**Hand-over after visit: compact-tractor dealers**

The dealers sell 25 to 40 hp tractors to smallholders, fencing crews and drainage contractors. These customers hire a mini digger for every trench. They want a backhoe that stays with the tractor: a hydraulic digging arm at the back, with its own seat and controls. We expect to sell 400 a year.

**Digging**
- At least 1.6 m deep, and at least 2.2 m reach from the swing centre.
- Swing at least 150 degrees, to tip spoil on either side.
- Trench 270 to 340 mm wide in one pass.
- 9 kN at the teeth through the whole curl of the bucket.
- Steady on soft or sloping ground.

**On the road**
- Folded, no more than 2.0 m long and 1.35 m wide, the width of the tractor.
- The arm must not be able to swing with the oil off.
- An ASAE S276 slow-vehicle emblem, seen from behind.
- No more than 330 kg, or the front axle gets too light.

**People**
- Operators up to 120 kg (1,200 N) on the seat and wherever they stand.
- They haul themselves up by hand: allow 500 N on any handhold, and 200 N on a control lever grabbed by mistake.

**Fits to**
- The tractor's subframe: six M16 bolts in two upright rows 424 mm apart, three to a row at 80 mm pitch, the lowest 320 mm above the ground.
- The tractor's oil: open centre, about 20 litres a minute, tractor relief at 170 bar or above.

**Life**
It lives outdoors, in mud and rain. Owners grease it themselves and replace worn parts with hand tools and a press.

**Money**
Works cost no more than €3,200. The dealers won't stock it above that.

**Our means**
We are a farm-implement maker with saws, lathes, mills, thermal cutting, brakes, rolls, tube bending, presses, welding and a paint line. Foundries, forges, platers, heat treaters, moulders and hydraulics houses supply us.

# The design

**What the trench asks for**

The tractor's relief is at 170 bar or above, so I set my own at 155 bar and the backhoe's valve always opens first. That fixes the forces. A 63.5 mm bore gives 3,167 mm² x 15.5 N/mm² = 49.1 kN, a 57.15 mm bore 39.8 kN and a 50.8 mm bore 31.4 kN. At 20 l/min the boom cylinder's 318 mm stroke takes 1.0 litre, or 3 seconds, which is quick enough.

Depth sets the arm. I make the boom 1,187 mm and the dipper 806 mm between pins, with the teeth 383 mm from the bucket pin. The boom cylinder turns the boom 127 degrees, to 59 degrees below level. The boom then drops 1,015 mm, the dipper 805 and the bucket 383. Less the 324 mm that the boom's foot stands above the ground, that is 1.88 m deep.

The folded length decides how the arm travels. Trailing the boom level would put its head 1.39 m behind the swing axis. The seat reaches 0.87 m the other way, so that makes 2.26 m against 2.0 allowed. So the boom stands up, the dipper hangs down behind it and the bucket curls in under the boom: about 1.75 m.

**Swinging past dead centre**

One swing cylinder is cheaper than two. But its rod pin runs on a 100 mm radius, and by 85 degrees of swing the rod has crossed the axis and pulls 15 mm on the wrong side. Alone, it would stall on the way. I use two, cross-connected: where one is past centre, the other still has a 64 mm lever.

A rod that crosses the axis would hit a full-length kingpin. The tower therefore turns on two short 30 mm pins, 259 mm apart, with the rods and the arm's hoses passing between them. A 19 mm hitch pin, 50 mm from the axis on the tractor's side, locks tower to frame for the road.

**Standing still**

Legs that slide straight down could stand at most 1.35 m apart, the folded width. Legs that swing out 119 degrees reach 2.04 m between pad pins on level ground and fold to about 1.19 m. Each 50.8 mm cylinder has a 116 mm lever there, so each foot presses down with 31.4 x 116 / 639 = 5.7 kN. The pads rock on their pins to suit a slope. The steps are clamped to these cylinders' barrels.

**Plate, because of the price**

€3,200 at 400 a year rules out pressing dies for the boom and a cast tower with its pattern and machining. I build in S355 plate and sheet, laser-cut in a few stock thicknesses, folded or rolled where needed and MIG-welded in jigs. Lightly loaded sheetwork such as the console and guards is S235. This asks for large even radii, holes clear of bends, and room for the torch.

The frame is two 9.53 mm cross plates, 92 mm apart, between 12.7 mm shelves that run out, away from the tractor, to the swing bearings. The plate nearer the tractor, which I call the rear plate, takes the six tractor bolts. The boom is a curved box with 4.76 mm sides and flanges, and 9.53 mm cheeks at its ends.

The dipper could be stock rectangular tube, which saves two long seams. But I want 112 mm of depth at the top and only 75 at the bucket, and 76 mm of width between the head plates. So it is two folded 4.76 mm halves with strips behind the seams. The dipper cylinder can pull 49.1 x 202 / 1,189 = 8.3 kN at the teeth. Just below the head plates that bends the box with 7.7 kNm, or 167 MPa before the strips help.

The bucket's shell is bump-formed on the brake. Its lip and side cutters are 450 HB wear plate, and the tooth shanks are bought forgings. A bare shank would wear directly and have to be cut off, so each carries a bought cap on an 8 mm spring pin.

**Pins and bushes**

There are 20 pivots and two foot pins, in only two nominal diameters, 25 and 30 mm. The worst 25 mm pins hold the 75 mm rod eyes of the boom and dipper cylinders. With each half of 49.1 kN carried at the middle of its boss, the moment is 24.5 kN x 35.3 mm = 865 Nm, or 580 MPa in a 24.75 mm pin. Mild steel would bend. For the pivot pins I use 42CrMo4, which yields at about 750 MPa when quenched and tempered, and zinc-plate it. Fatigue at the 4 mm grease outlet, 12 mm from the middle of these pins, is still to be worked out.

An M6 cross bolt keeps each pivot pin from turning in its boss, so the frame's, legs' and arm's own joints wear in bronze bushes that the owner can press out. Their seats are turned under size and bored after welding, because the welds pull them out of line. Each pin is greased through its end, with the nipple sunk in a pocket. The swing cylinders' trunnions, which would otherwise run dry, are greased through their ends too, with the nipples standing proud.

The joystick levers are also 42CrMo4: 200 N at the knob, 280 mm above the thread, is 56 Nm on a 10.5 mm root, about 500 MPa.

**What I buy**

Seven cylinders in three bores, all with 31.75 mm rods, a six-spool valve, hoses, seat, emblem, lock pin, bushes and fasteners. None of these is worth making at 400 a year.

**Putting it together**

Weld, bore, coat, then press in the bushes and pin on the tooth caps. The frame's seats are bored before its console goes on, while it still fits the mill. The swing cylinders go in through the rear plate's window and are clamped by a bolted bar. Their grease nipples are screwed in after that. Tower, legs, boom, dipper, bucket and links follow on their pins, and the emblem goes on the bucket cylinder. Then come valve, hoses and cover, and last the seat and lock pin. Grease, fill, bleed and test.

**Against the brief**

- Depth: met, 1.88 m.
- Reach: met, about 2.49 m with the dipper opened as far as it goes.
- Swing: met, 170 degrees.
- Trench width: met, 308 mm over the side cutters, which leaves 16 mm a side for their wear edges.
- 9 kN through the whole curl: missed. The mean is 39.8 kN x 0.305 m / (3.02 rad x 0.383 m) = 10.5 kN, and I estimate a peak of 17 kN. But the force falls to about 3 kN as the bucket shuts. I would keep this linkage, since the digging is done in the first half of the curl and it gives 173 degrees of rotation in return. Will the dealers take 9 kN over that half alone? If not, the linkage must change before release.
- Steadiness: not shown. 5.7 kN on a 214 x 156 mm pad is 0.17 N/mm², and soft clay bears about 0.07, so the pads must be larger. Tipping on a slope is to be worked out, then tested.
- Folded size: met, about 1.75 x 1.19 m.
- Swing locked with the oil off: met only while the hitch pin stays in, so it needs a clip through its tip. Boom, dipper and legs have no mechanical lock and rely on trapped oil. For the road they need a pinned link from boom to tower, another from dipper to boom, and a chain on each leg's tie lug, all sized for bumps. I have yet to work out those loads and where the links pin on.
- Emblem: met, on the bucket cylinder, facing back.
- Mass: met as drawn, 291 kg. Oil and the parts still to be added must fit in the other 39 kg.
- 1,200 N on the seat: met by my estimate, and it needs a load test. The channel under the seat yields first at the root of its horns. In 4.76 mm S235 that would start at about 1,100 N, so it is 6.35 mm S355, which lifts it to 1,100 x 1.33 x 1.51 = 2,200 N. The pedestal inside it is 79.4 mm wide, so that the 120 mm hinge bolt and the latch pin still reach across.
- 1,200 N underfoot: met on the deck, where a load at the rear rim gives an average of about 146 MPa across the first row of grip holes. Even doubled at a hole's edge, that is below S355's 355 MPa. The steps are to be tested.
- 500 N on the grab rail: met. Even if one leg of the tube takes it all, 500 N x 179 mm is 112 MPa, against 235 for S235.
- 200 N on a lever: met by the joystick rods, at about 500 MPa against 750. Their sockets and the short levers come with the valve and are to be tested. But 200 N x 110 mm on the short levers' 8 mm stems is 440 MPa, too much for mild steel, so I must order them quenched and tempered.
- Subframe and oil: met, with six 17 mm holes on the given pattern and a valve rated for 40 l/min.
- Weather and upkeep: paint, zinc and greased, replaceable bushes; to be tested. A worn tooth cap comes off with a hammer and punch. But a worn lip or side cutter has to be cut off and a new one welded on. That misses the brief: the lip and side cutters need bolted wear edges, with bolts still to be sized. The cutters themselves stay welded, as they tie the lip to the beam across the bucket's top.
- €3,200: not costed, which must be done before release. Cut and folded plate, two pin diameters and bought hydraulics serve it.

Two more weak spots. The weld corners around the seat post need watching in a vibration test. The side cutters get no hardening beyond the plate as sold.

The model below does not yet have the road links and leg chains, the hitch pin's clip, the larger pads or the bolted wear edges, nor another bucket linkage, should the dealers want one. These must be in before its release.

design.py (build123d, millimetres) builds the pieces and their assembly, and ends with product, the parts list, where each made piece names the folder of its shop programs. Its other words: bodies: what moves as one, the first standing still; joins: how the copies of a body hold; joints: a tree, each at 0 in the pose drawn; stops: copies that meet at the end of a range; loops: pins that close a linkage; cables: drawn only; order: each copy with the way it comes from, and how far; show: about six seconds of the product at work; stands: false if it is held, hung or bolted down; mounted: what a wall, door or bench holds; bends: pressed aside as the other moves; part_of: the larger machine; digs: goes into the ground; carries: the load of its use; yearly: how many are made in a year; spec: the ratings, loads, sizes and flows of such a product. Part 1 of 3:

FILE: design.py
"""Tractor-mounted backhoe, folded for the road. The swing axis is z and the boom points to -x; on the tractor, z = 0 is about 220 above the ground."""
from collections import namedtuple
from math import acos, asin, atan2, cos, degrees, hypot, radians, sin, tan

from build123d import *


# Stock: 14 and 10 gauge sheet, inch plate, and the inside radius of brake bends
GA14, GA10, T5, T6, T8, T10, T13, T19, T25 = 1.9, 3.42, 4.76, 6.35, 7.94, 9.53, 12.7, 19.05, 25.4
BEND_GA, BEND_T5, BEND_T6 = 3.5, 6, 8

# Pivots
BORE, BOSS_D, BUSH_D, BUSH_L = 25, 44.45, 28, 25
HEAVY_BORE, HEAVY_D, HEAVY_BUSH_D, HEAVY_BUSH_L = 30, 50.8, 34, 40
BUSH_GRIP = 0.07  # ISO 3547 bushes are so much over their H7 seats
BOSS_L, SHORT_BOSS_L, BOSS_EDGE = 32, 22, 1
SEAT_D, HEAVY_SEAT_D = BOSS_D + 0.3, HEAVY_D + 0.3  # plate holes that take a boss
PIN_PLAY, END_PLAY, PIN_CHAMFER = 0.25, 0.5, 1.5
BOLT_HOLE, BOLT_AT = 6.6, 9  # cross bolt, from the end of its boss
POCKET_D, POCKET_L, NIPPLE_D, NIPPLE_THREAD = 17, 12, 8, 8
GREASE_D, GREASE_L, OUTLET_D, OUTLET_AT = 7, 63, 4, 58  # grease way
PIN_HEAD_D, PIN_HEAD_L = 37, 4

# Frame
MID_X, FRAME_GAP = 189, 46  # plane of the stabilizers, and half the room between the cross plates
FRONT_X, REAR_X = MID_X - FRAME_GAP - T10, MID_X + FRAME_GAP
KEEL_Z, DECK_Z, NOSE_W = 51, 328, 112
WEB_Y, MOUNT_Y, MOUNT_ZS, MOUNT_D = 185, 212, (100, 180, 260), 17  # M16 bolts of the tractor's subframe
LEG_PIVOT, LEG_RAM_BASE = Vector(380, 52), Vector(345, 189)
TRUNNION, SWING_Z, TRUNNION_H = Vector(203, 76), 142, 46
TRUNNION_ENDS, TRUNNION_OUTLET = [Rot(X=a) * Pos(Z=TRUNNION_H + BUSH_L + 2) for a in (0, 180)], 15  # on the barrel, z outward; grease outlet, from the end
BAR_L, BAR_W, BAR_Z, BAR_HOLE = 340, 63.5, SWING_Z + TRUNNION_H + END_PLAY, 13  # ISO 273 close holes: the bolts work in shear
BAR_BOLTS = [(TRUNNION.X + x, s * 152) for s in (-1, 1) for x in (-16, 16)]
LOCK_X, LOCK_D, LOCK_SLEEVE_D, LOCK_SLEEVE_WALL = 50, 19.05, 28.575, 4

# Console
CONSOLE_W, CONSOLE_R, CONSOLE_Z, FLANGE_W = 157, 310, 796, 28
CONSOLE_ARC = degrees(asin(CONSOLE_W / CONSOLE_R))
CONSOLE_CENTRE = FRONT_X + CONSOLE_R * cos(radians(CONSOLE_ARC))
COVER_PATH = [Vector(293, 543), Vector(293, 726), Vector(228, CONSOLE_Z), Vector(CONSOLE_CENTRE - CONSOLE_R, CONSOLE_Z)]
COVER_SCREW_Y, COVER_SCREW_AT = 139, (25, 48, 44)  # along the rear, the slope and the top
CLINCH_D = 8.7  # shank of an M6 self-clinching nut
LOCK_WASHER_D, LOCK_WASHER_BORE, LOCK_WASHER_T = 11.8, 6.8, 1.6  # DIN 127 B, pressed flat under the cover's screws
STICK, STICK_Z, LEVER, LEVER_Z = Vector(149, 83), 733, Vector(205, 19), 728
STICK_D, STICK_FOOT, STICK_RISE, STICK_LEAN, STICK_R, STICK_REACH, STICK_THREAD = 12.7, 763, 49, 31, 60, 217, 26
STICK_GRIP, KNOB_GRIP = 16, 24  # thread engaged in the valve and in the knob
RAIL_D, RAIL_WALL, RAIL_R, RAIL_X, RAIL_FOOT, RAIL_RISE, RAIL_LEAN, RAIL_SLANT = 25.4, 2, 85, 144, 738, 78, 19, 54
RAIL_Y = CONSOLE_W - GA10 - RAIL_D / 2
VALVE_X, VALVE_Z, VALVE_DEPTH, VALVE_NOSE = 147, 648, 55, 18  # valve and its bracket
VALVE_BOLTS = [(y, z) for y in (-114, 114) for z in (-22, 22)]
VALVE_PORTS = [(-90 + 36 * k, z) for k in range(6) for z in (-17, 17)] + [(-60, 46), (60, 46)]

# Seat
BEAM_W, BEAM_WALL, BEAM_LEAN, BEAM_X, FLANGE_Z = 76.2, T6, 38, 388, 491
BEAM_FOOT_X = BEAM_X - (FLANGE_Z - DECK_Z) * tan(radians(BEAM_LEAN))
FLANGE_BOLTS = [(x, y) for x in (345, 445) for y in (-56, 56)]
DRAIN_D, DRAIN_AT = 13, 28  # rain runs down through pedestal and beam; behind the beam's middle
SEAT_HINGE, SEAT_LEAN, SEAT_RISE, HINGE_D = Vector(468, 692), 22, 16, 25.4
PEDESTAL_W, PEDESTAL_DEPTH, PEDESTAL_WALL, PEDESTAL_X, PEDESTAL_TOP = 79.375, 50.8, T6, 26.5, -45  # a box tube inside the mount, from the hinge
PEDESTAL_FOOT = (FLANGE_Z + 2 * T8 - SEAT_HINGE.Y + PEDESTAL_X * sin(radians(SEAT_LEAN))) / cos(radians(SEAT_LEAN))
HOOK_SLOT_W, HOOK_SLOT_L = 18, 28
MOUNT_W, HEIGHT_D, HEIGHT_HOLES = PEDESTAL_W / 2 + 0.3 + T6, 13, [(PEDESTAL_X, -64 - 38 * k) for k in range(3)]
SEAT_TRAVEL, WAVE_GAP, STOP_X, STOP_W = 74, 0.7, 64, 14  # it tips just past centre; wave washers and stop
LATCH, LATCH_D, LATCH_HOLE, HOOK_HOLE, LATCH_L, BAIL_AT = Vector(25, -43), 9.525, 10.5, 12, 114, 4  # the pin that holds the seat down, from the hinge
EAR_W = MOUNT_W + WAVE_GAP + T5
SEAT_BOLTS = [(x, y) for x in (55, 255) for y in (-90, 90)]
TUBE_X, TUBE_YS = 138, (-150, 150)
TUBE_BOLTS = [(TUBE_X + x, y) for x in (-56, 56) for y in TUBE_YS]

# Stabilizers
LEG_L, LEG_ANGLE, LEG_W, LEG_H, LEG_R = 665, 81.7, 76.2, 38.1, 2 * T5
LEG_LUG, LUG_GAP = Vector(582, 68), 26
COPE_AT = 17.1  # the tube's ends, from the pins
PAD_L, PAD_W, PAD_DROP, PAD_DEPTH, FLAG_BOLT = 107, 78, 44.5, 88, Vector(25, -27)
PAD_TILT = degrees(atan2(PAD_DROP, PAD_L) - asin(LEG_H / 2 / hypot(PAD_L, PAD_DROP)))  # its heel rests on the leg
U_BOLT_AT, STEP_FOOT, STEP_SLOPE, STEP_L, STEP_W, STEP_NOTCH = (222, 330), 17, 20, 122, 77, 27.5
STEP_START, FOOT_W, SADDLE_TOP, U_BOLT_TOP, U_BOLT_HOLE = U_BOLT_AT[0] + 20, 48, 32, 44, 9

# Tower
TOWER_X, TOWER_GAP, BEARING_L, BEARING_ZS = -80, 40, 51, (58, 317)
TOWER_W, EAR_X = TOWER_GAP + T10, TOWER_X + T10
BOOM_FOOT, BOOM_RAM_FOOT, SWING = Vector(-204, 104), Vector(-138, 269), 85
ROD_PIN = Vector(-62, 79)

# Boom, from its foot pin
BOOM_HEAD, KNEE, BOOM_GAP, BOOM_W, BOOM_R = Vector(-437, 1104), Vector(53, 670), 50, 68, 360
BELLY = [Vector(-396, 963), Vector(-190, 565), Vector(-131, 46)]
BACK = [Vector(-22, 264), Vector(1, 624), Vector(-331, 1031)]
BELLY_SHOULDER, KNEE_GAP, KNEE_PLAY = 110, 46, 1  # the lugs are welded on one by one, so the fork between them has more play

# Dipper, from its pivot; its front face is upright when it is turned back by DIPPER_ANGLE
DIPPER_ANGLE, DIPPER_W, DIPPER_FRONT = -6.6, 38, -94
DIPPER_TOP, BUCKET_RAM_BASE, LINK_PIVOT, BUCKET_PIVOT = Vector(-101, 175), Vector(-149, -37), Vector(-45, -705), Vector(-56, -804)
DIPPER_REAR = [Vector(-19, -818), Vector(18, -70)]
DIPPER_FACE = [Vector(DIPPER_FRONT, p.Y) for p in DIPPER_REAR[::-1]]
LINK_GAP, LINK_L, H_LINK_L, H_LINK_GAP, H_WEB_AT, H_WEB_L = 57, 176, 228, 35, Vector(104, -25), 48

# Bucket, from its pivot, with the top of the shell level
BUCKET_ANGLE, BUCKET_W, SHELL_R, SHELL_WRAP = -33, 146, 106, 148.5
SHELL_STEPS = 12
SHELL_EDGE, SHELL_CENTRE, SHELL_FLOOR, BUCKET_LUG = Vector(25, 60), Vector(137, 166), 115, Vector(172, 29)
LIP_L, LIP_BEVEL, LIP_LAND, SHANK_W, SHANK_PITCH = 90, 30, 2, 30, 130
CAP_W, CAP_PIN, CAP_PIN_D, CAP_PIN_L = 46, (108, 21), 8, 45  # wear cap and its spring pin, from the lip's root
EMBLEM_OUT, EMBLEM_T, EMBLEM_BOLTS = 64, 5.5, (12, 162)  # on the bucket cylinder, from its axis and its base pin


def polar(length, angle):
    return Vector(length, 0).rotate(Axis.Z, angle)


def heading(a, b):
    return degrees(atan2((b - a).Y, (b - a).X))


def pose(point, angle=0):
    return Pos(point) * Rot(Z=angle)


def spot(place, point):
    return (place * Pos(point)).position


def corner(a, b, opposite):
    """The angle between two sides of a triangle."""
    return degrees(acos((a * a + b * b - opposite ** 2) / (2 * a * b)))


def elbow(a, to_a, b, to_b):
    """The joint of two links that start at a and b, on the right of a to b."""
    return a + polar(to_a, heading(a, b) - corner(to_a, (b - a).length, to_b))


def beside(path, t):
    """The path, moved t to its left."""
    ways = [(b - a).normalized().rotate(Axis.Z, 90) for a, b in zip(path, path[1:])]
    return [p + (m + n) * (t / (1 + m.dot(n))) for p, m, n in zip(path, ways[:1] + ways, ways + ways[-1:])]


def level(a, b, y):
    """The point of the line from a to b at height y."""
    return a + (b - a) * ((y - a.Y) / (b.Y - a.Y))


def xy(point, *radius):
    return (point.X, point.Y, *radius)


# The linkages, seen from the side (x, z) and from the end (outward, z)
BOOM = pose(BOOM_FOOT)
DIPPER = pose(BOOM_FOOT + BOOM_HEAD, DIPPER_ANGLE)
BUCKET = pose(spot(DIPPER, BUCKET_PIVOT), BUCKET_ANGLE)
KNEE_AT, TOP_AT, BASE_AT = spot(BOOM, KNEE), spot(DIPPER, DIPPER_TOP), spot(DIPPER, BUCKET_RAM_BASE)
LINK_AT, LUG_AT = spot(DIPPER, LINK_PIVOT), spot(BUCKET, BUCKET_LUG)
ROD_AT = elbow(LINK_AT, LINK_L, LUG_AT, H_LINK_L)
LINK, H_LINK = pose(LINK_AT, heading(LINK_AT, ROD_AT)), pose(ROD_AT, heading(ROD_AT, LUG_AT))
LIP = pose(SHELL_CENTRE + polar(SHELL_R, SHELL_WRAP - 90) + polar(SHELL_FLOOR, SHELL_WRAP), SHELL_WRAP)
LEG = pose(LEG_PIVOT, LEG_ANGLE)
PAD, LEG_LUG_AT = LEG * pose((LEG_L, 0), -PAD_TILT), spot(LEG, LEG_LUG)
MOUNT = pose(SEAT_HINGE, -SEAT_LEAN)
SIDE = Location(Plane.XZ)
ENDS = [Location(Plane((MID_X, 0, 0), (0, s, 0), (s, 0, 0))) for s in (-1, 1)]

# Cylinders, each along x from its base pin; drawn: how far the rod is out.
# Their maker builds them to these sizes; seals, cushions and oil ways are left out
ROD_D, PISTON_L, CAP_L, PORT_H, PORT_L = 31.75, 25, 18, 22, 28
Ram = namedtuple("Ram", "bore tube stroke span drawn tail front base_w eye_w port_side ports base_pin eye_pin", defaults=(BORE, BORE))
SWING_ARMS = TRUNNION.length, ROD_PIN.length
SWING_CLOSED = (polar(SWING_ARMS[0], 0) - polar(SWING_ARMS[1], corner(*SWING_ARMS, (ROD_PIN - TRUNNION).length) - SWING)).length
BOOM_RAM = Ram(63.5, 76.2, 318, (KNEE_AT - BOOM_RAM_FOOT).length, 0, 36, 478, 62, 75, 0, ((80, 1), (365, -1)), base_pin=HEAVY_BORE)
DIPPER_RAM = Ram(63.5, 76.2, 324, (KNEE_AT - TOP_AT).length, 324, 36, 478, 2 * (KNEE_GAP - KNEE_PLAY), 75, 180, ((110, -1), (440, -1)), base_pin=HEAVY_BORE)
BUCKET_RAM = Ram(57.15, 66.7, 305, (BASE_AT - ROD_AT).length, 305, 26, 457, 75, 48, 180, ((85, -1), (405, -1)), eye_pin=HEAVY_BORE)
LEG_RAM = Ram(50.8, 63.5, 241, (LEG_RAM_BASE - LEG_LUG_AT).length, 0, 28, 380, 91, 51, 90, ((140, -1), (300, -1)))
SWING_RAM = Ram(57.15, 69.85, 197, (ROD_PIN - TRUNNION).length, (ROD_PIN - TRUNNION).length - SWING_CLOSED, -290, 50, 0, 51, 90, ((-262, 1), (-62, -1)))
U_BOLT_Y = LEG_RAM.tube / 2 + 4
TREAD = Pos(STEP_START, 0, STEP_FOOT) * Rot(Y=-STEP_SLOPE)

# Pins: bore, length, cross bolt from the end
Pin = namedtuple("Pin", "bore length bolt_at")
PINS = {
    "Leg pin": Pin(BORE, 2 * (FRAME_GAP + BOSS_L), BOLT_AT),
    "Lug pin": Pin(BORE, 2 * (LUG_GAP + BOSS_L), BOLT_AT),
    "Swing rod pin": Pin(BORE, 2 * (LUG_GAP + BOSS_L), BOSS_L - BOLT_AT),
    "Cylinder pin": Pin(BORE, 2 * (DIPPER_W + BOSS_L), BOLT_AT),
    "Bucket pin": Pin(HEAVY_BORE, 2 * (LINK_GAP + BOSS_L), BOLT_AT),
    "Link pin": Pin(HEAVY_BORE, 2 * (LINK_GAP + BOSS_L), BOLT_AT),
    "Knee pin": Pin(HEAVY_BORE, 2 * KNEE_GAP + BOSS_L + SHORT_BOSS_L, BOLT_AT),
    "Boom pin": Pin(HEAVY_BORE, 2 * (BOOM_GAP + BOSS_L), BOLT_AT),
    "Swing pin": Pin(HEAVY_BORE, 2 * (LUG_GAP + BOSS_L), BOLT_AT),
}
LEG_TUBE_L, LINK_TUBE_L, BOOM_TUBE_L = [2 * (gap - END_PLAY) for gap in (FRAME_GAP, LINK_GAP, BOOM_GAP)]
HINGE_BORE, HINGE_L = 12.7, 2 * MOUNT_W
FOOT_PIN_L = 2 * (FRAME_GAP + T10) + T5 + 4
UP, DOWN = (Align.CENTER, Align.CENTER, Align.MIN), (Align.CENTER, Align.CENTER, Align.MAX)


def profile(corners):
    """An anticlockwise outline: (x, y) is a sharp corner, (x, y, r) a rounded one, and (centre, r) runs round a pin."""
    nodes = [(c[0], c[1], 0) if isinstance(c[0], Vector) else (Vector(c[:2]), 0, sum(c[2:])) for c in corners]
    runs = []
    for (p, a, _), (q, b, _) in zip(nodes, nodes[1:] + nodes[:1]):
        way = polar(1, heading(p, q) + degrees(asin((a - b) / (q - p).length)))
        runs.append([p + way.rotate(Axis.Z, -90) * a, q + way.rotate(Axis.Z, -90) * b, way])
    for before, after, (_, _, r) in zip(runs[-1:] + runs, runs, nodes):
        back = r * tan(radians(before[2].get_angle(after[2]) / 2))
        before[1], after[0] = before[1] - before[2] * back, after[0] + after[2] * back
    assert all((b - a).dot(way) > 0 for a, b, way in runs), f"a radius is too large in {corners}"
    with BuildSketch() as sketch:
        with BuildLine():
            for (a, b, way), (c, _, _) in zip(runs, runs[1:] + runs[:1]):
                Line(a, b)
                if (c - b).length > 1e-6:
                    TangentArc(b, c, tangent=way)
        make_face()
    return sketch.sketch


def both(half, flip=(-1, 1)):
    """A symmetric outline from one half."""
    turn = lambda c: (Vector(c[0].X * flip[0], c[0].Y * flip[1]), c[1]) if isinstance(c[0], Vector) else (c[0] * flip[0], c[1] * flip[1], *c[2:])
    return half + [turn(c) for c in reversed(half) if turn(c) != c]


def bent(path, t, r):
    """The section of a sheet that lies on the left of the path, with inside radius r."""
    path = [Vector(p) for p in path]
    left = [(b - a).cross(c - b).Z > 0 for a, b, c in zip(path, path[1:], path[2:])]
    outer, inner = [0, *[r + t * k for k in left], 0], [0, *[r + t * (not k) for k in left], 0]
    return profile([*map(xy, path, outer), *reversed([*map(xy, beside(path, t), inner)])])


def plate(t, outline, holes=(), windows=(), slots=()):
    """A flat piece on z = 0. Holes: (centre, d); slots: (centre, length, width, angle)."""
    with BuildPart() as part:
        with BuildSketch():
            add(profile(outline))
            for window in windows:
                add(profile(window), mode=Mode.SUBTRACT)
            for centre, d in holes:
                with Locations(centre):
                    Circle(d / 2, mode=Mode.SUBTRACT)
            for centre, length, width, angle in slots:
                with Locations(centre):
                    SlotOverall(length, width, angle, mode=Mode.SUBTRACT)
        extrude(amount=t)
    return part.part


def flange(a, b, t, r, high):
    """A flange that is bent up from the edge a to b of a plate."""
    with BuildPart() as part:
        with BuildSketch(Plane(a, polar(1, heading(a, b) - 90), a - b)):
            add(bent([(-0.1, 0), (r + t, 0), (r + t, high)], t, r))
        extrude(amount=-(b - a).length)
    return part.part


def oblong(x0, y0, x1, y1, r=0):
    return [(x0, y0, r), (x1, y0, r), (x1, y1, r), (x0, y1, r)]


ORIGIN, ABOUT_X = Vector(0, 0), (1, -1)


# ---- Bosses, cross tubes and pins
def sleeve(d, bore, length, bolt=False):
    with BuildPart() as part:
        Cylinder(d / 2, length, align=UP)
        Hole(bore / 2)
        chamfer(part.edges().filter_by(GeomType.CIRCLE), BOSS_EDGE)
        if bolt:
            with Locations(Plane.YZ * Pos(0, BOLT_AT)):
                Hole(BOLT_HOLE / 2)
    return part.part


def make_boss():
    return sleeve(BOSS_D, BORE, BOSS_L)


def make_short_boss():
    return sleeve(BOSS_D, HEAVY_BORE, SHORT_BOSS_L)


def make_bolt_boss():
    return sleeve(BOSS_D, BORE, BOSS_L, bolt=True)


def make_wide_boss():
    return sleeve(BOSS_D, HEAVY_BORE, BOSS_L)


def make_wide_bolt_boss():
    return sleeve(BOSS_D, HEAVY_BORE, BOSS_L, bolt=True)


def make_heavy_boss():
    return sleeve(HEAVY_D, HEAVY_BORE, BOSS_L)


def make_heavy_bolt_boss():
    return sleeve(HEAVY_D, HEAVY_BORE, BOSS_L, bolt=True)


def make_bush_housing():
    return sleeve(BOSS_D, BUSH_D, BOSS_L)


def make_link_bush_housing():
    return sleeve(BOSS_D, HEAVY_BUSH_D, BOSS_L)


def make_leg_cross_tube():
    return sleeve(BOSS_D, BUSH_D, LEG_TUBE_L)


def make_link_cross_tube():
    return sleeve(BOSS_D, HEAVY_BUSH_D, LINK_TUBE_L)


def make_boom_cross_tube():
    return sleeve(HEAVY_D, HEAVY_BUSH_D, BOOM_TUBE_L)


def make_swing_bearing():
    return sleeve(HEAVY_D, HEAVY_BUSH_D, BEARING_L)


def make_lock_sleeve():  # backs the lock pin right up to the tower's ears
    return ring(LOCK_SLEEVE_D, LOCK_SLEEVE_D - 2 * LOCK_SLEEVE_WALL, BEARING_L)


def make_hinge_tube():
    return ring(HINGE_D, HINGE_BORE, HINGE_L)


def pivot_pin(bore, length, bolt_at=None, head=0):
    with BuildPart() as part:
        Cylinder((bore - PIN_PLAY) / 2, length, align=UP)
        if head:
            with Locations((0, 0, length)):
                Cylinder(PIN_HEAD_D / 2, head, align=UP)
        rims = part.edges().filter_by(GeomType.CIRCLE).group_by(Axis.Z)
        chamfer(rims[0] + rims[-1], PIN_CHAMFER)
        with Locations((0, 0, length + head)):
            CounterBoreHole(NIPPLE_D / 2, POCKET_D / 2, POCKET_L, POCKET_L + NIPPLE_THREAD)
            Hole(GREASE_D / 2, GREASE_L)
        with Locations(Plane.YZ * Pos(0, length + head - OUTLET_AT)):
            Cylinder(OUTLET_D / 2, bore, align=UP, mode=Mode.SUBTRACT)
        if bolt_at:
            with Locations(Plane.YZ * Pos(0, bolt_at)):
                Hole(BOLT_HOLE / 2)
    return part.part


def make_leg_pin():
    return pivot_pin(*PINS["Leg pin"])


def make_lug_pin():
    return pivot_pin(*PINS["Lug pin"])


def make_swing_rod_pin():
    return pivot_pin(*PINS["Swing rod pin"])


def make_cylinder_pin():
    return pivot_pin(*PINS["Cylinder pin"])


def make_bucket_pin():
    return pivot_pin(*PINS["Bucket pin"])


def make_link_pin():  # its head keeps the near link on
    return pivot_pin(*PINS["Link pin"], head=PIN_HEAD_L)


def make_knee_pin():
    return pivot_pin(*PINS["Knee pin"])


def make_boom_pin():
    return pivot_pin(*PINS["Boom pin"])


def make_swing_pin():
    return pivot_pin(*PINS["Swing pin"])


def make_foot_pin():
    return pivot_pin(BORE, FOOT_PIN_L)


def make_pin_flag():
    reach = Vector(FLAG_BOLT.length, 0)
    return plate(T5, [(ORIGIN, 21), (reach, 10)], [(ORIGIN, BORE), (reach, BOLT_HOLE)])


# ---- Frame
CROSS_PLATE = [(230, KEEL_Z, 50), (LEG_PIVOT, 39), (386, 138, 150), (381, 198, 50), (337, 266, 200), (320, DECK_Z), (NOSE_W, DECK_Z), (NOSE_W, DECK_Z - T13)]
SHELF_TAB = 135, 172
NOSE = [(ORIGIN, 38), (60, -44, 170), (FRONT_X, -NOSE_W)]


def paired(holes):
    return [((s * p[0], p[1]), d) for p, d in holes for s in (-1, 1)]

def make_front_plate():
    arch = [(0, 180, 120), (105, 226, 50), (169, 203, 45), (169, 92, 35), (NOSE_W, 86, 8), (NOSE_W, KEEL_Z)]
    notch = [(SHELF_TAB[0], KEEL_Z), (SHELF_TAB[0], KEEL_Z + T13), (SHELF_TAB[1], KEEL_Z + T13), (SHELF_TAB[1], KEEL_Z)]
    holes = paired([(xy(LEG_PIVOT), SEAT_D), (xy(LEG_RAM_BASE), SEAT_D), ((298, 76), 13), ((350, 95), 13), ((90, 240), 22)])
    return plate(T10, both(arch + notch + CROSS_PLATE), holes, [both([(0, 200, 90), (72, 230, 18), (40, 283, 30)])])


def make_rear_plate():
    holes = paired([(xy(LEG_PIVOT), SEAT_D), (xy(LEG_RAM_BASE), SEAT_D), *[((MOUNT_Y, z), MOUNT_D) for z in MOUNT_ZS]])
    return plate(T10, both(CROSS_PLATE), holes, [oblong(-174, 83, 174, 286, 20)])  # window for the swing cylinders

def make_bottom_shelf():
    x, (a, b) = FRONT_X + T10, SHELF_TAB
    half = NOSE + [(x, -NOSE_W), (x, -a - 0.2), (FRONT_X + 1, -a - 0.2), (FRONT_X + 1, 0.2 - b), (x, 0.2 - b), (x, -WEB_Y - 20), (REAR_X, -WEB_Y - 20)]
    ways = [((TRUNNION.X, s * TRUNNION.Y), BUSH_D + 2) for s in (-1, 1)]  # the bush housings are bored from below
    return plate(T13, both(half, ABOUT_X), [(ORIGIN, HEAVY_SEAT_D), *ways], [both([(72, -17, 5), (103, -42, 5)], ABOUT_X)])


def make_top_shelf():
    half = NOSE + [(REAR_X + 30, -NOSE_W, 20), (335, -60, 20)]
    return plate(T13, both(half, ABOUT_X), [(ORIGIN, HEAVY_SEAT_D), ((LOCK_X, 0), LOCK_SLEEVE_D + 0.3), ((BEAM_FOOT_X + DRAIN_AT, 0), DRAIN_D)], [oblong(149, -47, 199, 47, 8)])  # hose window


def make_frame_web():
    return plate(T6, oblong(-FRAME_GAP, KEEL_Z + T13, FRAME_GAP, DECK_Z), slots=[((0, 258), 80, 50, 90)])


def make_bar_tab():
    return plate(T13, [(-32, 132, 8), (32, 132, 8), (32, WEB_Y), (-32, WEB_Y)], [((x - TRUNNION.X, y), BAR_HOLE) for x, y in BAR_BOLTS if y > 0])


def make_retaining_bar():
    holes = [((0, s * TRUNNION.Y), BUSH_D) for s in (-1, 1)] + [((x - TRUNNION.X, y), BAR_HOLE) for x, y in BAR_BOLTS]
    return plate(T25, oblong(-BAR_W / 2, -BAR_L / 2, BAR_W / 2, BAR_L / 2), holes)


def make_deck():
    outline = [(140, 52), (340, 52), (346, 46), (392, 46, 3), (366, 88, 35), (430, 135, 20), (430, 265, 20), (REAR_X + 20, 313, 60), (140, 313, 62)]
    return plate(T6, outline, [((x, y), 14) for x, ys in ((190, (200, 250)), (265, (80, 140, 200, 260)), (335, (80, 140, 200, 250)), (395, (170, 230))) for y in ys])


def make_far_toe_guard():
    x, y, r, high, slope = FRONT_X + T10, 310, 60, 222, 1.12
    with BuildPart() as part:
        with BuildLine() as foot:
            FilletPolyline((x, CONSOLE_W), (x, y), (x + r + 8, y), radius=r)
        rake = Plane((0, CONSOLE_W, high), z_dir=(0, slope, 1))
        add(Solid.thicken(Shell([Face.extrude(edge, (0, 0, high + 1)).split(rake, Keep.BOTTOM) for edge in foot.edges()]), GA10))
        with BuildSketch(Plane.YZ.offset(x)):
            with Locations(*[(200, 51 + 33 * k) for k in range(3)]):
                SlotOverall(84, 13, -46)
        extrude(amount=2 * GA10, both=True, mode=Mode.SUBTRACT)
    return part.part


def make_near_toe_guard():
    return mirror(make_far_toe_guard(), Plane.XZ)


def make_console_front():
    with BuildPart() as part:
        with BuildSketch(Plane.XZ):
            with Locations((CONSOLE_R - GA10, 0)):
                Rectangle(GA10, CONSOLE_Z - DECK_Z, align=Align.MIN)
        revolve(axis=Axis.Z, revolution_arc=2 * CONSOLE_ARC)
    return part.part


def cover_screws(y):
    """Where the cover's screws stand on the flanges, seen from the side, z outward."""
    return [pose(a, heading(a, b)) * Pos(at, 0, y) * Rot(X=90) for a, b, at in zip(COVER_PATH, COVER_PATH[1:], COVER_SCREW_AT)]


def make_far_console_side():
    front, foot, inset = CONSOLE_CENTRE - (CONSOLE_R - GA10) * cos(radians(CONSOLE_ARC)), DECK_Z + T6, GA10 + BEND_GA
    edge = beside(COVER_PATH, inset)
    edge[-1] = Vector(165, edge[-1].Y)
    relief = [(165, CONSOLE_Z - 12), (160, CONSOLE_Z - 12), (160, CONSOLE_Z)]
    with BuildPart() as part:
        add(plate(GA10, [(front, foot), (235, foot), (235, 368), *map(xy, edge), *relief, (front, CONSOLE_Z)], [((160, 695), 25)]))
        for a, b in zip(edge, edge[1:]):
            gap = (b - a).normalized()
            add(flange(a + gap, b - gap, GA10, BEND_GA, FLANGE_W))
        with Locations(*cover_screws(CONSOLE_W - COVER_SCREW_Y)):
            Hole(CLINCH_D / 2, GA10 + 1)
    return part.part


def make_near_console_side():
    return mirror(make_far_console_side(), Plane.XY)


def make_valve_cover():
    with BuildPart() as part:
        with BuildSketch(Plane.XZ):
            add(bent(COVER_PATH[::-1], GA14, BEND_GA))
        extrude(amount=CONSOLE_W, both=True)
        with BuildSketch(Plane.XY.offset(CONSOLE_Z)):
            with Locations((CONSOLE_CENTRE, 0)):
                Circle(CONSOLE_R + 60)
                Circle(CONSOLE_R, mode=Mode.SUBTRACT)
            for s in (-1, 1):
                with Locations((STICK.X, s * STICK.Y)):
                    Circle(38)
                with Locations((LEVER.X - 6, s * LEVER.Y)):
                    SlotOverall(42, 21)
                with Locations((RAIL_X - 15, s * (RAIL_Y + 15))):
                    RectangleRounded(60, 60, 14)
        extrude(amount=GA14, mode=Mode.SUBTRACT)
        with Locations(*[SIDE * p for s in (-1, 1) for p in cover_screws(s * COVER_SCREW_Y)]):
            Hole(3.5, GA14 + 1)
    return part.part


def make_grab_rail():
    lean = Pos(-RAIL_R, 0, RAIL_RISE) * Rot(Y=-RAIL_LEAN) * Pos(X=RAIL_R)
    with BuildPart() as part:
        with BuildLine():
            for y in (-RAIL_Y, RAIL_Y):
                Line((0, y, 0), (0, y, RAIL_RISE))
                TangentArc((0, y, RAIL_RISE), spot(lean, (0, y)), tangent=(0, 0, 1))
            top = RAIL_SLANT + RAIL_R
            FilletPolyline([spot(lean, p) for p in ((0, -RAIL_Y, 0), (0, -RAIL_Y, top), (0, RAIL_Y, top), (0, RAIL_Y, 0))], radius=RAIL_R)
        with BuildSketch():
            with Locations((0, -RAIL_Y)):
                Circle(RAIL_D / 2)
                Circle(RAIL_D / 2 - RAIL_WALL, mode=Mode.SUBTRACT)
        sweep()
    return part.part


def channel(outline, half_w, t, r, holes=()):
    """A U whose web stands on the outline's left edge; the outline is that of its two legs."""
    box = profile(outline).bounding_box()
    with BuildPart() as part:
        with BuildSketch(Plane.XZ.offset(-box.max.Y)):
            add(bent([(box.max.X, half_w), (box.min.X, half_w), (box.min.X, -half_w), (box.max.X, -half_w)], t, r))
        extrude(amount=box.size.Y)
        add(Pos(Z=-half_w) * plate(2 * half_w, outline, holes), mode=Mode.INTERSECT)
    return part.part


def make_pin_holder():
    return channel([(0, -17), (44, -17, 15), (44, 17, 15), (0, 17)], 25, GA10, BEND_GA, [((27, 0), 20)])


def make_valve_bracket():  # deeper at its welded ends
    half = [(116, -45), (128, -55), (CONSOLE_W - GA10, -55), (CONSOLE_W - GA10, 55), (128, 55), (116, 45)]
    return plate(T10, both(half), [(p, 8) for p in VALVE_BOLTS])


def box_tube(w, h, wall, length):
    with BuildPart() as part:
        with BuildSketch(Plane.YZ):
            RectangleRounded(w, h, 2 * wall)
            RectangleRounded(w - 2 * wall, h - 2 * wall, wall, mode=Mode.SUBTRACT)
        extrude(amount=length / 2, both=True)
    return part.part


def make_seat_beam():
    rise = FLANGE_Z - DECK_Z
    with BuildPart() as part:
        add(box_tube(BEAM_W, BEAM_W, BEAM_WALL, 2 * rise))
        Box(rise, 4 * rise, 2 * BEAM_W, rotation=(0, 0, BEAM_LEAN), mode=Mode.INTERSECT)
    return part.part


def make_seat_gusset():  # braces the flange to the top shelf, on each side of the beam
    nose = [(BEAM_X + 15, FLANGE_Z - 26, 25), (BEAM_X + 66, FLANGE_Z - 14, 6), (BEAM_X + 66, FLANGE_Z)]
    return plate(T6, [(BEAM_FOOT_X - 42, DECK_Z), (BEAM_FOOT_X + 66, DECK_Z), *nose, (BEAM_X - 42, FLANGE_Z)])


def make_seat_flange():
    return plate(T8, oblong(330, -70, 460, 70, 10), [*[(p, 9) for p in FLANGE_BOLTS], ((BEAM_X + DRAIN_AT, 0), DRAIN_D)])


# ---- Seat
def make_pedestal():  # closed against the seat's sway, and welded all round its foot
    length = PEDESTAL_TOP - PEDESTAL_FOOT
    with BuildPart() as part:
        add(box_tube(PEDESTAL_DEPTH, PEDESTAL_W, PEDESTAL_WALL, 2 * length))
        split(bisect_by=Plane(ORIGIN, z_dir=polar(1, SEAT_LEAN)))
        with Locations(*[(y - PEDESTAL_FOOT, 0) for _, y in HEIGHT_HOLES[:2]]):
            Hole(HEIGHT_D / 2)
        with BuildSketch(Plane.XZ):  # the seat's hook swings through the rear wall
            with Locations((length, 0)):
                SlotOverall(2 * HOOK_SLOT_L, HOOK_SLOT_W)
        extrude(amount=PEDESTAL_DEPTH, mode=Mode.SUBTRACT)
    return part.part


def make_seat_mount():
    horn = [xy(Vector(x, SEAT_RISE).rotate(Axis.Z, SEAT_LEAN), 4) for x in (84, 58)]
    outline = [(-5.6, -168), (50, -168, 6), (50, -25, 60), *horn, (24, -HINGE_D / 2, 15), (-5.6, -HINGE_D / 2)]
    return channel(outline, MOUNT_W, T6, BEND_T6, [(LATCH.rotate(Axis.Z, SEAT_LEAN), LATCH_HOLE), *[(p, HEIGHT_D) for p in HEIGHT_HOLES]])


def make_seat_ear():
    return plate(T5, [(ORIGIN, SEAT_RISE), (6, -22, 25), (LATCH, 12), (56, SEAT_RISE)], [(ORIGIN, HINGE_BORE), (LATCH, LATCH_HOLE)])


def make_seat_stop():  # between the mount's horns
    return plate(T10, oblong(STOP_X, T6 - MOUNT_W, STOP_X + STOP_W, MOUNT_W - T6))


def make_seat_hook():  # its toe comes up under the stop
    toe = [xy(Vector(x, SEAT_RISE - T10).rotate(Axis.Z, -SEAT_TRAVEL)) for x in (STOP_X + STOP_W, STOP_X - 1)]
    return plate(T10, [(14, SEAT_RISE), (14, toe[0][1] - 4, 4), *toe, (ORIGIN, STOP_X - 2), (STOP_X - 3, SEAT_RISE)], [(LATCH, HOOK_HOLE)])


def make_seat_plate():
    half = [(0, -110, 10), (66, -110, 12), (66, -170, 12), (210, -170, 12), (210, -110, 12), (310, -110, 10), (310, -45, 10), (235, -45, 30)]
    return plate(T6, both(half, ABOUT_X), [(p, 6) for p in TUBE_BOLTS], slots=[(p, 84, 9, 0) for p in SEAT_BOLTS])


# ---- Stabilizers
def make_leg_tube():
    with BuildPart() as part:
        add(Pos(LEG_L / 2, 0) * box_tube(LEG_H, LEG_W, T5, LEG_L - 2 * COPE_AT))
        with Locations((0, 0), (LEG_L, 0)):
            Hole(BOSS_D / 2)
    return part.part


def make_leg_lug():
    x, y = LEG_LUG.X, LEG_H / 2
    return plate(T10, [(x - 105, y), (x + 62, y), (x + 62, y + 8), (x + 38, y + 22, 40), (LEG_LUG, 32), (x - 50, y + 20, 60), (x - 105, y + 8)], [(LEG_LUG, SEAT_D)])


def make_tie_lug():
    return plate(T6, [(-20, 0), (20, 0), (Vector(0, 22), 15)], [((0, 22), 13)])


def make_pad():
    sole = [(PAD_DROP, -PAD_L), (PAD_DEPTH, -PAD_L, 4), (PAD_DEPTH, -75, 100), (PAD_DEPTH - 15, 0, 300)]
    with BuildPart() as part:
        add(channel(both(sole, ABOUT_X), PAD_W, T6, BEND_T6))
        with Locations(*[Plane.YZ.offset(PAD_DROP) * Pos(y, 0) for y in (-88, 88)]):
            Hole(6.5)
    return part.part


def make_pad_ear():
    half = [(0, -PAD_DROP + 7), (14, -PAD_DROP + 7), (22, -PAD_DROP), (PAD_L - 4, -PAD_DROP), (PAD_L - 4, -PAD_DROP + 8), (50, -26, 70)]
    return plate(T10, both(half[1:] + [(ORIGIN, 27)]), [(ORIGIN, BORE), *paired([(xy(FLAG_BOLT), BOLT_HOLE)])])


def make_step_tread():
    slope = radians(STEP_SLOPE)
    heel = polar(-36, -STEP_SLOPE)
    with BuildPart() as part:
        with BuildSketch(Plane.YZ.offset(12)):
            add(bent([(-STEP_W, 24), (-STEP_W, 0), (STEP_W, 0), (STEP_W, 24)], GA10, BEND_GA))
        extrude(amount=STEP_L - 12)
        with BuildSketch(Plane.XZ):
            add(bent([heel, (0, 0), (20, 0)], GA10, BEND_GA))
        extrude(amount=FOOT_W, both=True)
        with BuildSketch(Plane.XZ):  # teeth
            with Locations(*[(23 + 17.5 * k, 27) for k in range(6)]):
                Circle(6.5)
        extrude(amount=STEP_W, both=True, mode=Mode.SUBTRACT)
        with Locations(((LEG_RAM.tube / 2 - STEP_FOOT) / sin(slope), 0, 0)):  # the notch's end bears on the barrel
            Box(120, 2 * STEP_NOTCH, 60, align=(Align.MAX, Align.CENTER, Align.CENTER), mode=Mode.SUBTRACT)
        with Locations(*[(66, y) for y in (-42, 0, 42)]):
            Hole(8)
        with Locations(*[((U_BOLT_AT[1] - STEP_START) / cos(slope), y) for y in (-U_BOLT_Y, 0, U_BOLT_Y)]):  # a socket goes through to the nuts
            Hole(11)
        with Locations(*[TREAD.inverse() * Pos(U_BOLT_AT[0], s * U_BOLT_Y, STEP_FOOT) for s in (-1, 1)]):
            Hole(U_BOLT_HOLE / 2, 10)
    return part.part


def make_step_riser():
    x = U_BOLT_AT[1] + 22
    top = STEP_FOOT + (x - GA10 - STEP_START) * tan(radians(STEP_SLOPE))
    with BuildPart() as part:
        with BuildSketch(Plane.XZ):
            add(bent([(U_BOLT_AT[1] - 13, STEP_FOOT), (x, STEP_FOOT), (x, top)], GA10, BEND_GA))
        extrude(amount=FOOT_W, both=True)
        with BuildSketch(Plane.YZ.offset(x)):  # the saddle on the barrel
            Circle(LEG_RAM.tube / 2)
            Rectangle(2 * STEP_NOTCH, 2 * (STEP_FOOT + GA10 + BEND_GA + 1))
        extrude(amount=-50, mode=Mode.SUBTRACT)
        with Locations(*[(U_BOLT_AT[1], s * U_BOLT_Y, STEP_FOOT) for s in (-1, 1)]):
            Hole(U_BOLT_HOLE / 2, 10)
    return part.part


def make_step_saddle():  # takes the U-bolt's pull to the barrel
    r, foot = LEG_RAM.tube / 2, STEP_FOOT + GA10
    with BuildPart() as part:
        with BuildSketch():
            Circle(r + 8)
            Rectangle(2 * FOOT_W, 2 * SADDLE_TOP)
            Circle(r, mode=Mode.SUBTRACT)
            split(bisect_by=Plane.ZX.offset(foot))
        extrude(amount=T19)
        with Locations(*[Plane.ZX.offset(SADDLE_TOP) * Pos(T19 / 2, s * U_BOLT_Y) for s in (-1, 1)]):
            Hole(U_BOLT_HOLE / 2)
    return part.part


# ---- Swing tower
EAR_ZS = [z + s * (BEARING_L / 2 + END_PLAY) - (s < 0) * T10 for z in BEARING_ZS for s in (-1, 1)]
ROD_LOBE = [(EAR_X, -TOWER_W - 0.1), (TOWER_X - 2, -TOWER_W - 0.1), (Vector(ROD_PIN.X, -ROD_PIN.Y), 32)]
EAR_ROOT = [(EAR_X, -TOWER_W)]
ROD_HOLES = [((ROD_PIN.X, s * ROD_PIN.Y), SEAT_D) for s in (-1, 1)]


def make_tower_side():
    top = EAR_ZS[3] + T10
    outline = [(TOWER_X, EAR_ZS[0] + 10), (TOWER_X, top), (-63, top), (-63, 375, 8), (-135, 375, 80), (-215, 230, 400), (BOOM_FOOT, 45), (-138, 54, 8), (-121, EAR_ZS[0] + 10, 8)]
    return plate(T10, outline, [(BOOM_FOOT, HEAVY_SEAT_D), (BOOM_RAM_FOOT, SEAT_D)])


def make_tower_back():
    return plate(T10, oblong(-TOWER_W, EAR_ZS[0], TOWER_W, EAR_ZS[3] + T10), windows=[oblong(-30, 193, 30, 263, 15)])  # hose window


def make_lock_ear():
    return plate(T10, both(EAR_ROOT + [(0, -42, 100), (Vector(LOCK_X, 0), 22)], ABOUT_X), [(ORIGIN, HEAVY_SEAT_D), ((LOCK_X, 0), 20)])


def make_foot_ear():
    return plate(T10, both(EAR_ROOT + [(ORIGIN, 40)], ABOUT_X), [(ORIGIN, HEAVY_SEAT_D)])


def make_lower_rod_plate():
    return plate(T10, both([*ROD_LOBE, (-22, -45, 25), (ORIGIN, 40)], ABOUT_X), [(ORIGIN, HEAVY_SEAT_D), *ROD_HOLES])


def make_upper_rod_plate():
    return plate(T10, both([*ROD_LOBE, (-42, 0, 150)], ABOUT_X), ROD_HOLES)


# ---- Boom
BELLY_IN, BACK_IN = beside(BELLY, T5), beside(BACK, T5)


def make_boom_side():
    outline = [xy(BACK_IN[0]), xy(BACK_IN[1], BOOM_R), xy(BACK_IN[2]), (BOOM_HEAD, 38), xy(BELLY_IN[0]), xy(BELLY_IN[1], BOOM_R + T5), xy(level(*BELLY_IN[1:], BELLY_SHOULDER))]
    return plate(T5, outline, [(BOOM_HEAD, HEAVY_SEAT_D)])


def make_boom_belly():
    shoulder = pose(level(*BELLY[1:], BELLY_SHOULDER), heading(*BELLY[1:]))
    with BuildPart() as part:
        with BuildSketch():
            add(bent(BELLY, T5, BOOM_R))
        extrude(amount=BOOM_W, both=True)
        with Locations(*[shoulder * Pos(50, 0, s * (BOOM_GAP + T5 + 10)) for s in (-1, 1)]):  # the tongue between the foot cheeks
            Box(100, 20, 20, mode=Mode.SUBTRACT)
        with BuildSketch(Plane(BELLY[1], polar(1, heading(BELLY[0], BELLY[2])), polar(1, heading(BELLY[0], BELLY[2]) + 90))):  # plug-weld slots over the sides
            with Locations((0, -BOOM_GAP - T5 / 2), (0, BOOM_GAP + T5 / 2)):
                SlotOverall(30, 6)
        extrude(amount=20, both=True, mode=Mode.SUBTRACT)
    return part.part


def make_boom_back():
    with BuildPart() as part:
        with BuildSketch():
            add(bent(BACK, T5, BOOM_R))
        extrude(amount=BOOM_W, both=True)
    return part.part


def make_foot_cheek():
    outline = [(ORIGIN, 42), (-14, 125, 200), xy(BACK_IN[0]), xy(level(*BACK_IN[:2], 348), 7), (-97, 259, 6), xy(level(*BELLY_IN[1:], 312)),
               xy(level(*BELLY_IN[1:], BELLY_SHOULDER - 2)), (-149, BELLY_SHOULDER - 4, 4), (-139, 12, 30)]
    window = [(-124, 242, 6), (-113, 140, 8), (-74, 134, 25), (-66, 252, 4), (-92, 214, 5)]
    return plate(T10, outline, [(ORIGIN, HEAVY_SEAT_D)], [window])


def make_head_cheek():
    outline = [xy(level(*BELLY_IN[:2], 917)), (-322, 900, 8), xy(level(*BACK_IN[1:], 982)), xy(BACK_IN[2]), (BOOM_HEAD, 38), xy(BELLY_IN[0])]
    return plate(T10, outline, [(BOOM_HEAD, HEAVY_SEAT_D)], [[(-355, 934, 5), (-339, 938, 5), (-326, 980, 5), (-367, 1028, 8), (-394, 1015, 16)]])


def make_knee_lug():
    low, high = level(*BACK[:2], 430), level(*BACK[1:], 822)
    outline = [xy(low), (low.X + 12, low.Y, 4), (25, 530, 400), (KNEE, 41), (-55, 760, 450), (high.X + 9, high.Y + 9, 4), xy(high), xy(BACK[1], BOOM_R + T5)]
    return plate(T6, outline, [(KNEE, SEAT_D)])


def make_knee_doubler():
    return plate(T6, [(Vector(24, 590), 8), (KNEE, 32), (Vector(-32, 730), 9), (3, 660, 250)], [(KNEE, SEAT_D)])

# ---- Dipper, links
def make_far_dipper_half(seat=SEAT_D):  # the two halves meet in a seam down the front and the back
    front = beside(DIPPER_FACE, T5 + BEND_T5)
    rear, nose = beside(DIPPER_REAR, T5 + BEND_T5), [(BUCKET_PIVOT.X + x, BUCKET_PIVOT.Y - 33, 16) for x in (-18, 18)]
    with BuildPart() as part:
        add(plate(T5, [*map(xy, front), *nose, *map(xy, rear), (DIPPER_FRONT / 2, DIPPER_REAR[1].Y + 6)]))
        for edge in (front, rear):
            add(flange(*edge, T5, BEND_T5, DIPPER_W))
        with Locations(LINK_PIVOT, BUCKET_PIVOT):
            Hole(seat / 2)
    return part.part


def make_near_dipper_half(seat=SEAT_D):
    return mirror(make_far_dipper_half(seat), Plane.XY)


def make_dipper_strip():  # backs a seam from inside and shares the bending
    return plate(T6, oblong(0, -25, 590, 25))

def make_dipper_head():
    outline = [(8, -258, 8), (20, -95, 100), (ORIGIN, 40), (-45, 80, 150), (DIPPER_TOP, 36), (-196, 112, 240), (-189, -70, 80), (-88, -248, 8), (-36, -203, 5)]
    window = [(-61, -188, 4), (-34, -165, 4), (-13, -185, 5), (-8, -119, 5), (-31, -90, 4), (-75, -122, 5)]
    return plate(T6, outline, [(ORIGIN, HEAVY_SEAT_D), (DIPPER_TOP, SEAT_D), (BUCKET_RAM_BASE, SEAT_D)], [window])


def make_dipper_web():
    with BuildPart() as part:
        with BuildSketch():
            add(bent([(-112, 141), (-142, 67), (-147, 8)], T5, BEND_T5))
        extrude(amount=DIPPER_W, both=True)
    return part.part


def make_gusset():
    return plate(T5, [(BOSS_D / 2, 0), (72, 0), (72, 3), (42, 9, 40), (BOSS_D / 2, 20)])


def make_side_link():
    end = Vector(LINK_L, 0)
    return plate(T10, [(ORIGIN, 30), (LINK_L / 2, -75, 170), (end, 30), (LINK_L / 2, -28, 100)], [(ORIGIN, SEAT_D), (end, SEAT_D)])


def make_h_link_side():
    end = Vector(H_LINK_L, 0)
    slot = oblong(H_WEB_AT.X - H_WEB_L / 2 - 0.2, H_WEB_AT.Y - 0.2, H_WEB_AT.X + H_WEB_L / 2 + 0.2, H_WEB_AT.Y + T8 + 0.2)
    return plate(T10, [(ORIGIN, 30), (H_LINK_L / 2, -46, 500), (end, 30), (H_LINK_L / 2, -5, 300)], [(ORIGIN, SEAT_D), (end, SEAT_D)], [slot])


def make_h_link_web():
    half = [(H_WEB_L / 2, -H_LINK_GAP - T10), (H_WEB_L / 2, -H_LINK_GAP), (40, -H_LINK_GAP), (40, H_LINK_GAP), (H_WEB_L / 2, H_LINK_GAP), (H_WEB_L / 2, H_LINK_GAP + T10)]
    return plate(T8, both(half), [(ORIGIN, 36)])


# ---- Bucket
SHELL_TAB = LIP * Pos(-50, T5 / 2)
BEAM_PATH = [Vector(SHELL_EDGE.X + x, SHELL_EDGE.Y - y) for x, y in ((1, 2.1), (20, 41), (68, 41), (87, 2.1))]


def make_bucket_shell():
    step = SHELL_WRAP / SHELL_STEPS
    corners = [SHELL_CENTRE + polar(SHELL_R / cos(radians(step / 2)), step * (k + 0.5) - 90) for k in range(SHELL_STEPS)]
    with BuildPart() as part:
        with BuildSketch():
            add(bent([SHELL_EDGE, *corners, LIP.position], T5, BEND_T5))
        extrude(amount=BUCKET_W - T5, both=True)
        with Locations(SHELL_TAB):
            Box(24, T5, 2 * BUCKET_W - 1)
    return part.part


def make_bucket_beam():
    with BuildPart() as part:
        with BuildSketch():
            add(bent(BEAM_PATH, T5, BEND_T5))
        extrude(amount=BUCKET_W, both=True)
    return part.part


def make_bucket_side():
    with BuildPart() as part:
        add(plate(T5, [(SHELL_EDGE.X + 12, SHELL_EDGE.Y), (SHELL_CENTRE, SHELL_R), xy(LIP.position), xy(spot(LIP, (0, 30))), (55, 200, 250)]))
        with Locations(SHELL_TAB):
            Box(24.4, T5 + 0.4, 4 * T5, mode=Mode.SUBTRACT)
    return part.part


def make_side_cutter():
    outline = [xy(spot(LIP, (0, T13))), xy(spot(LIP, (80, T13))), (9, 300, 40), (36, 165, 400), (18, 60, 10), (38, 12, 14), (96, 12, 10), (121, 62, 10), (64, 225, 250)]
    return plate(T8, outline)


def make_bucket_lip():
    with BuildPart() as part:
        with BuildSketch(Plane.XZ):
            Polygon((0, 0), (LIP_L, 0), (LIP_L, LIP_LAND), (LIP_L - LIP_BEVEL, T13), (0, T13), align=None)
        extrude(amount=BUCKET_W + T8, both=True)
    return part.part


def make_bucket_ear():
    x, y = xy(SHELL_EDGE)
    saddle = SHELL_CENTRE + polar(SHELL_R + 0.7, -60)
    outline = [(ORIGIN, 31), (80, -22, 150), (BUCKET_LUG, 31), xy(saddle), (SHELL_CENTRE.X + (SHELL_R + 0.7) * tan(radians(15)), y - 0.5, SHELL_R), xy(level(*BEAM_PATH[2:], y - 0.5)),
               xy(BEAM_PATH[2]), xy(BEAM_PATH[1]), xy(BEAM_PATH[0]), (x - 0.5, y - 1), (x - 0.5, y + T5 + 0.2), (x + 42, y + T5 + 0.2), (x + 8, y + 30, 25), (7, y - 8, 40)]
    return plate(T10, outline, [(ORIGIN, SEAT_D), (BUCKET_LUG, SEAT_D)])


# ---- Controls
def make_joystick_lever():  # M12 x 1.25 at both ends; the rod is the next stock size up
    turn = STICK_R * tan(radians(STICK_LEAN / 2))
    with BuildPart() as part:
        with BuildLine(Plane.XZ):
            FilletPolyline((0, 0), (0, STICK_RISE + turn), xy(Vector(0, STICK_RISE + turn) + polar(turn + STICK_REACH + STICK_THREAD, 90 - STICK_LEAN)), radius=STICK_R)
        with BuildSketch():
            Circle(STICK_D / 2)
        sweep()
        with Locations(Pos(), STICK_NECK):
            Cylinder(STICK_D, STICK_THREAD, align=UP, mode=Mode.SUBTRACT)
            Cylinder(6, STICK_THREAD, align=UP)
    return part.part


STICK_NECK = Pos(STICK_R, 0, STICK_RISE) * Rot(Y=STICK_LEAN) * Pos(-STICK_R, 0, STICK_REACH)
KNOB = STICK_NECK * Pos(Z=STICK_THREAD - KNOB_GRIP)


# ---- Bought parts
def port_places(ram):
    """The two elbows on a barrel, z out of the nose."""
    return [Rot(X=ram.port_side) * Pos(x, ram.tube / 2 + PORT_H / 2) * Rot(Y=90 * way) for x, way in ram.ports]


def ram_barrel(ram):
    with BuildPart() as part:
        with BuildSketch():
            r, room = ram.tube / 2, ram.tail + CAP_L
            end = room + PISTON_L + ram.stroke
            Polygon((ram.tail, 0), (room, 0), (room, ram.bore / 2), (end, ram.bore / 2), (end, ROD_D / 2 + 0.05), (ram.front, ROD_D / 2 + 0.05), (ram.front, r - 1), (ram.front - 1, r),
                    (ram.front - 10, r), (ram.front - 11, r - 1), (ram.front - 12, r), (room + 1, r), (room, r - 1), (room - 1, r), (ram.tail + 4, r), (ram.tail, r - 4), align=None)
        revolve(axis=Axis.X)
        with Locations(*port_places(ram)):  # 9/16-18 flare elbows
            Box(PORT_H, PORT_H + 4, PORT_H)
            Cylinder(7, PORT_L, align=UP)
        if ram.base_w:
            Cylinder((BOSS_D if ram.base_pin == BORE else HEAVY_D) / 2, ram.base_w)
            Box(ram.tail, BOSS_D - 8, min(ram.base_w, ram.bore), align=(Align.MIN, Align.CENTER, Align.CENTER))
            Hole(ram.base_pin / 2)
        else:
            with BuildSketch(Plane.YZ):
                Circle(TRUNNION_H - 4)
                Circle(ram.bore / 2, mode=Mode.SUBTRACT)
            extrude(amount=24, both=True)
            with Locations(Pos(Z=r), Rot(X=180) * Pos(Z=r)):
                Cylinder(18, TRUNNION_H - r, align=UP)
                Cylinder((BORE - PIN_PLAY) / 2, TRUNNION_H - r + BUSH_L + 2, align=UP)
            with Locations(*TRUNNION_ENDS):
                Hole(NIPPLE_D / 2, NIPPLE_THREAD)
                Hole(GREASE_D / 2, TRUNNION_OUTLET + OUTLET_D / 2)
            with Locations(*[end * Pos(Z=-TRUNNION_OUTLET) * Rot(X=90) for end in TRUNNION_ENDS]):  # on the unloaded side
                Cylinder(OUTLET_D / 2, BORE, align=UP, mode=Mode.SUBTRACT)
    return part.part


def ram_rod(ram):
    tail = ram.tail + CAP_L - (ram.span - ram.drawn)
    with BuildPart() as part:
        with BuildSketch(Plane.YZ.offset(tail)):
            Circle(ram.bore / 2 - 0.05)
        extrude(amount=PISTON_L)
        with BuildSketch(Plane.YZ):
            Circle(ROD_D / 2)
        extrude(amount=tail)
        Cylinder(BOSS_D / 2, ram.eye_w)
        Hole(ram.eye_pin / 2)
    return part.part


def make_dipper_barrel():  # its fork shares the knee pin with the boom cylinder's eye
    with BuildPart() as part:
        add(ram_barrel(DIPPER_RAM))
        Box(DIPPER_RAM.tail + 14, 40, DIPPER_RAM.base_w, align=(Align.MIN, Align.CENTER, Align.CENTER))
        Box(2 * DIPPER_RAM.tail - 2, DIPPER_RAM.tube, BOOM_RAM.base_w + 2 * END_PLAY, mode=Mode.SUBTRACT)
        Hole(DIPPER_RAM.base_pin / 2)
    return part.part


def make_bucket_barrel():  # with two tapped posts for the emblem
    with BuildPart() as part:
        add(ram_barrel(BUCKET_RAM))
        for x, root in zip(EMBLEM_BOLTS, (16, BUCKET_RAM.bore / 2 + 1)):
            with Locations(Pos(x, -EMBLEM_OUT) * Rot(X=90)):
                Cylinder(8, EMBLEM_OUT - root, align=DOWN)
                Hole(3, 14)
    return part.part


def make_emblem():  # ASAE S276 slow-vehicle emblem, with a raised rim and triangle
    with BuildPart() as part:
        add(plate(7, both([(149, -266, 6), (217, -155, 6), (66, 102, 6)])))
        chamfer(part.edges().group_by(Axis.Z)[-1], 2)
        add(Pos(Z=2) * plate(5, both([(144, -257), (206, -155), (61, 93)])), mode=Mode.SUBTRACT)
        add(plate(EMBLEM_T, both([(170, -204), (0, 88)])))
        with Locations((0, 0), (0, EMBLEM_BOLTS[0] - EMBLEM_BOLTS[1])):
            Hole(BOLT_HOLE / 2)
    return part.part
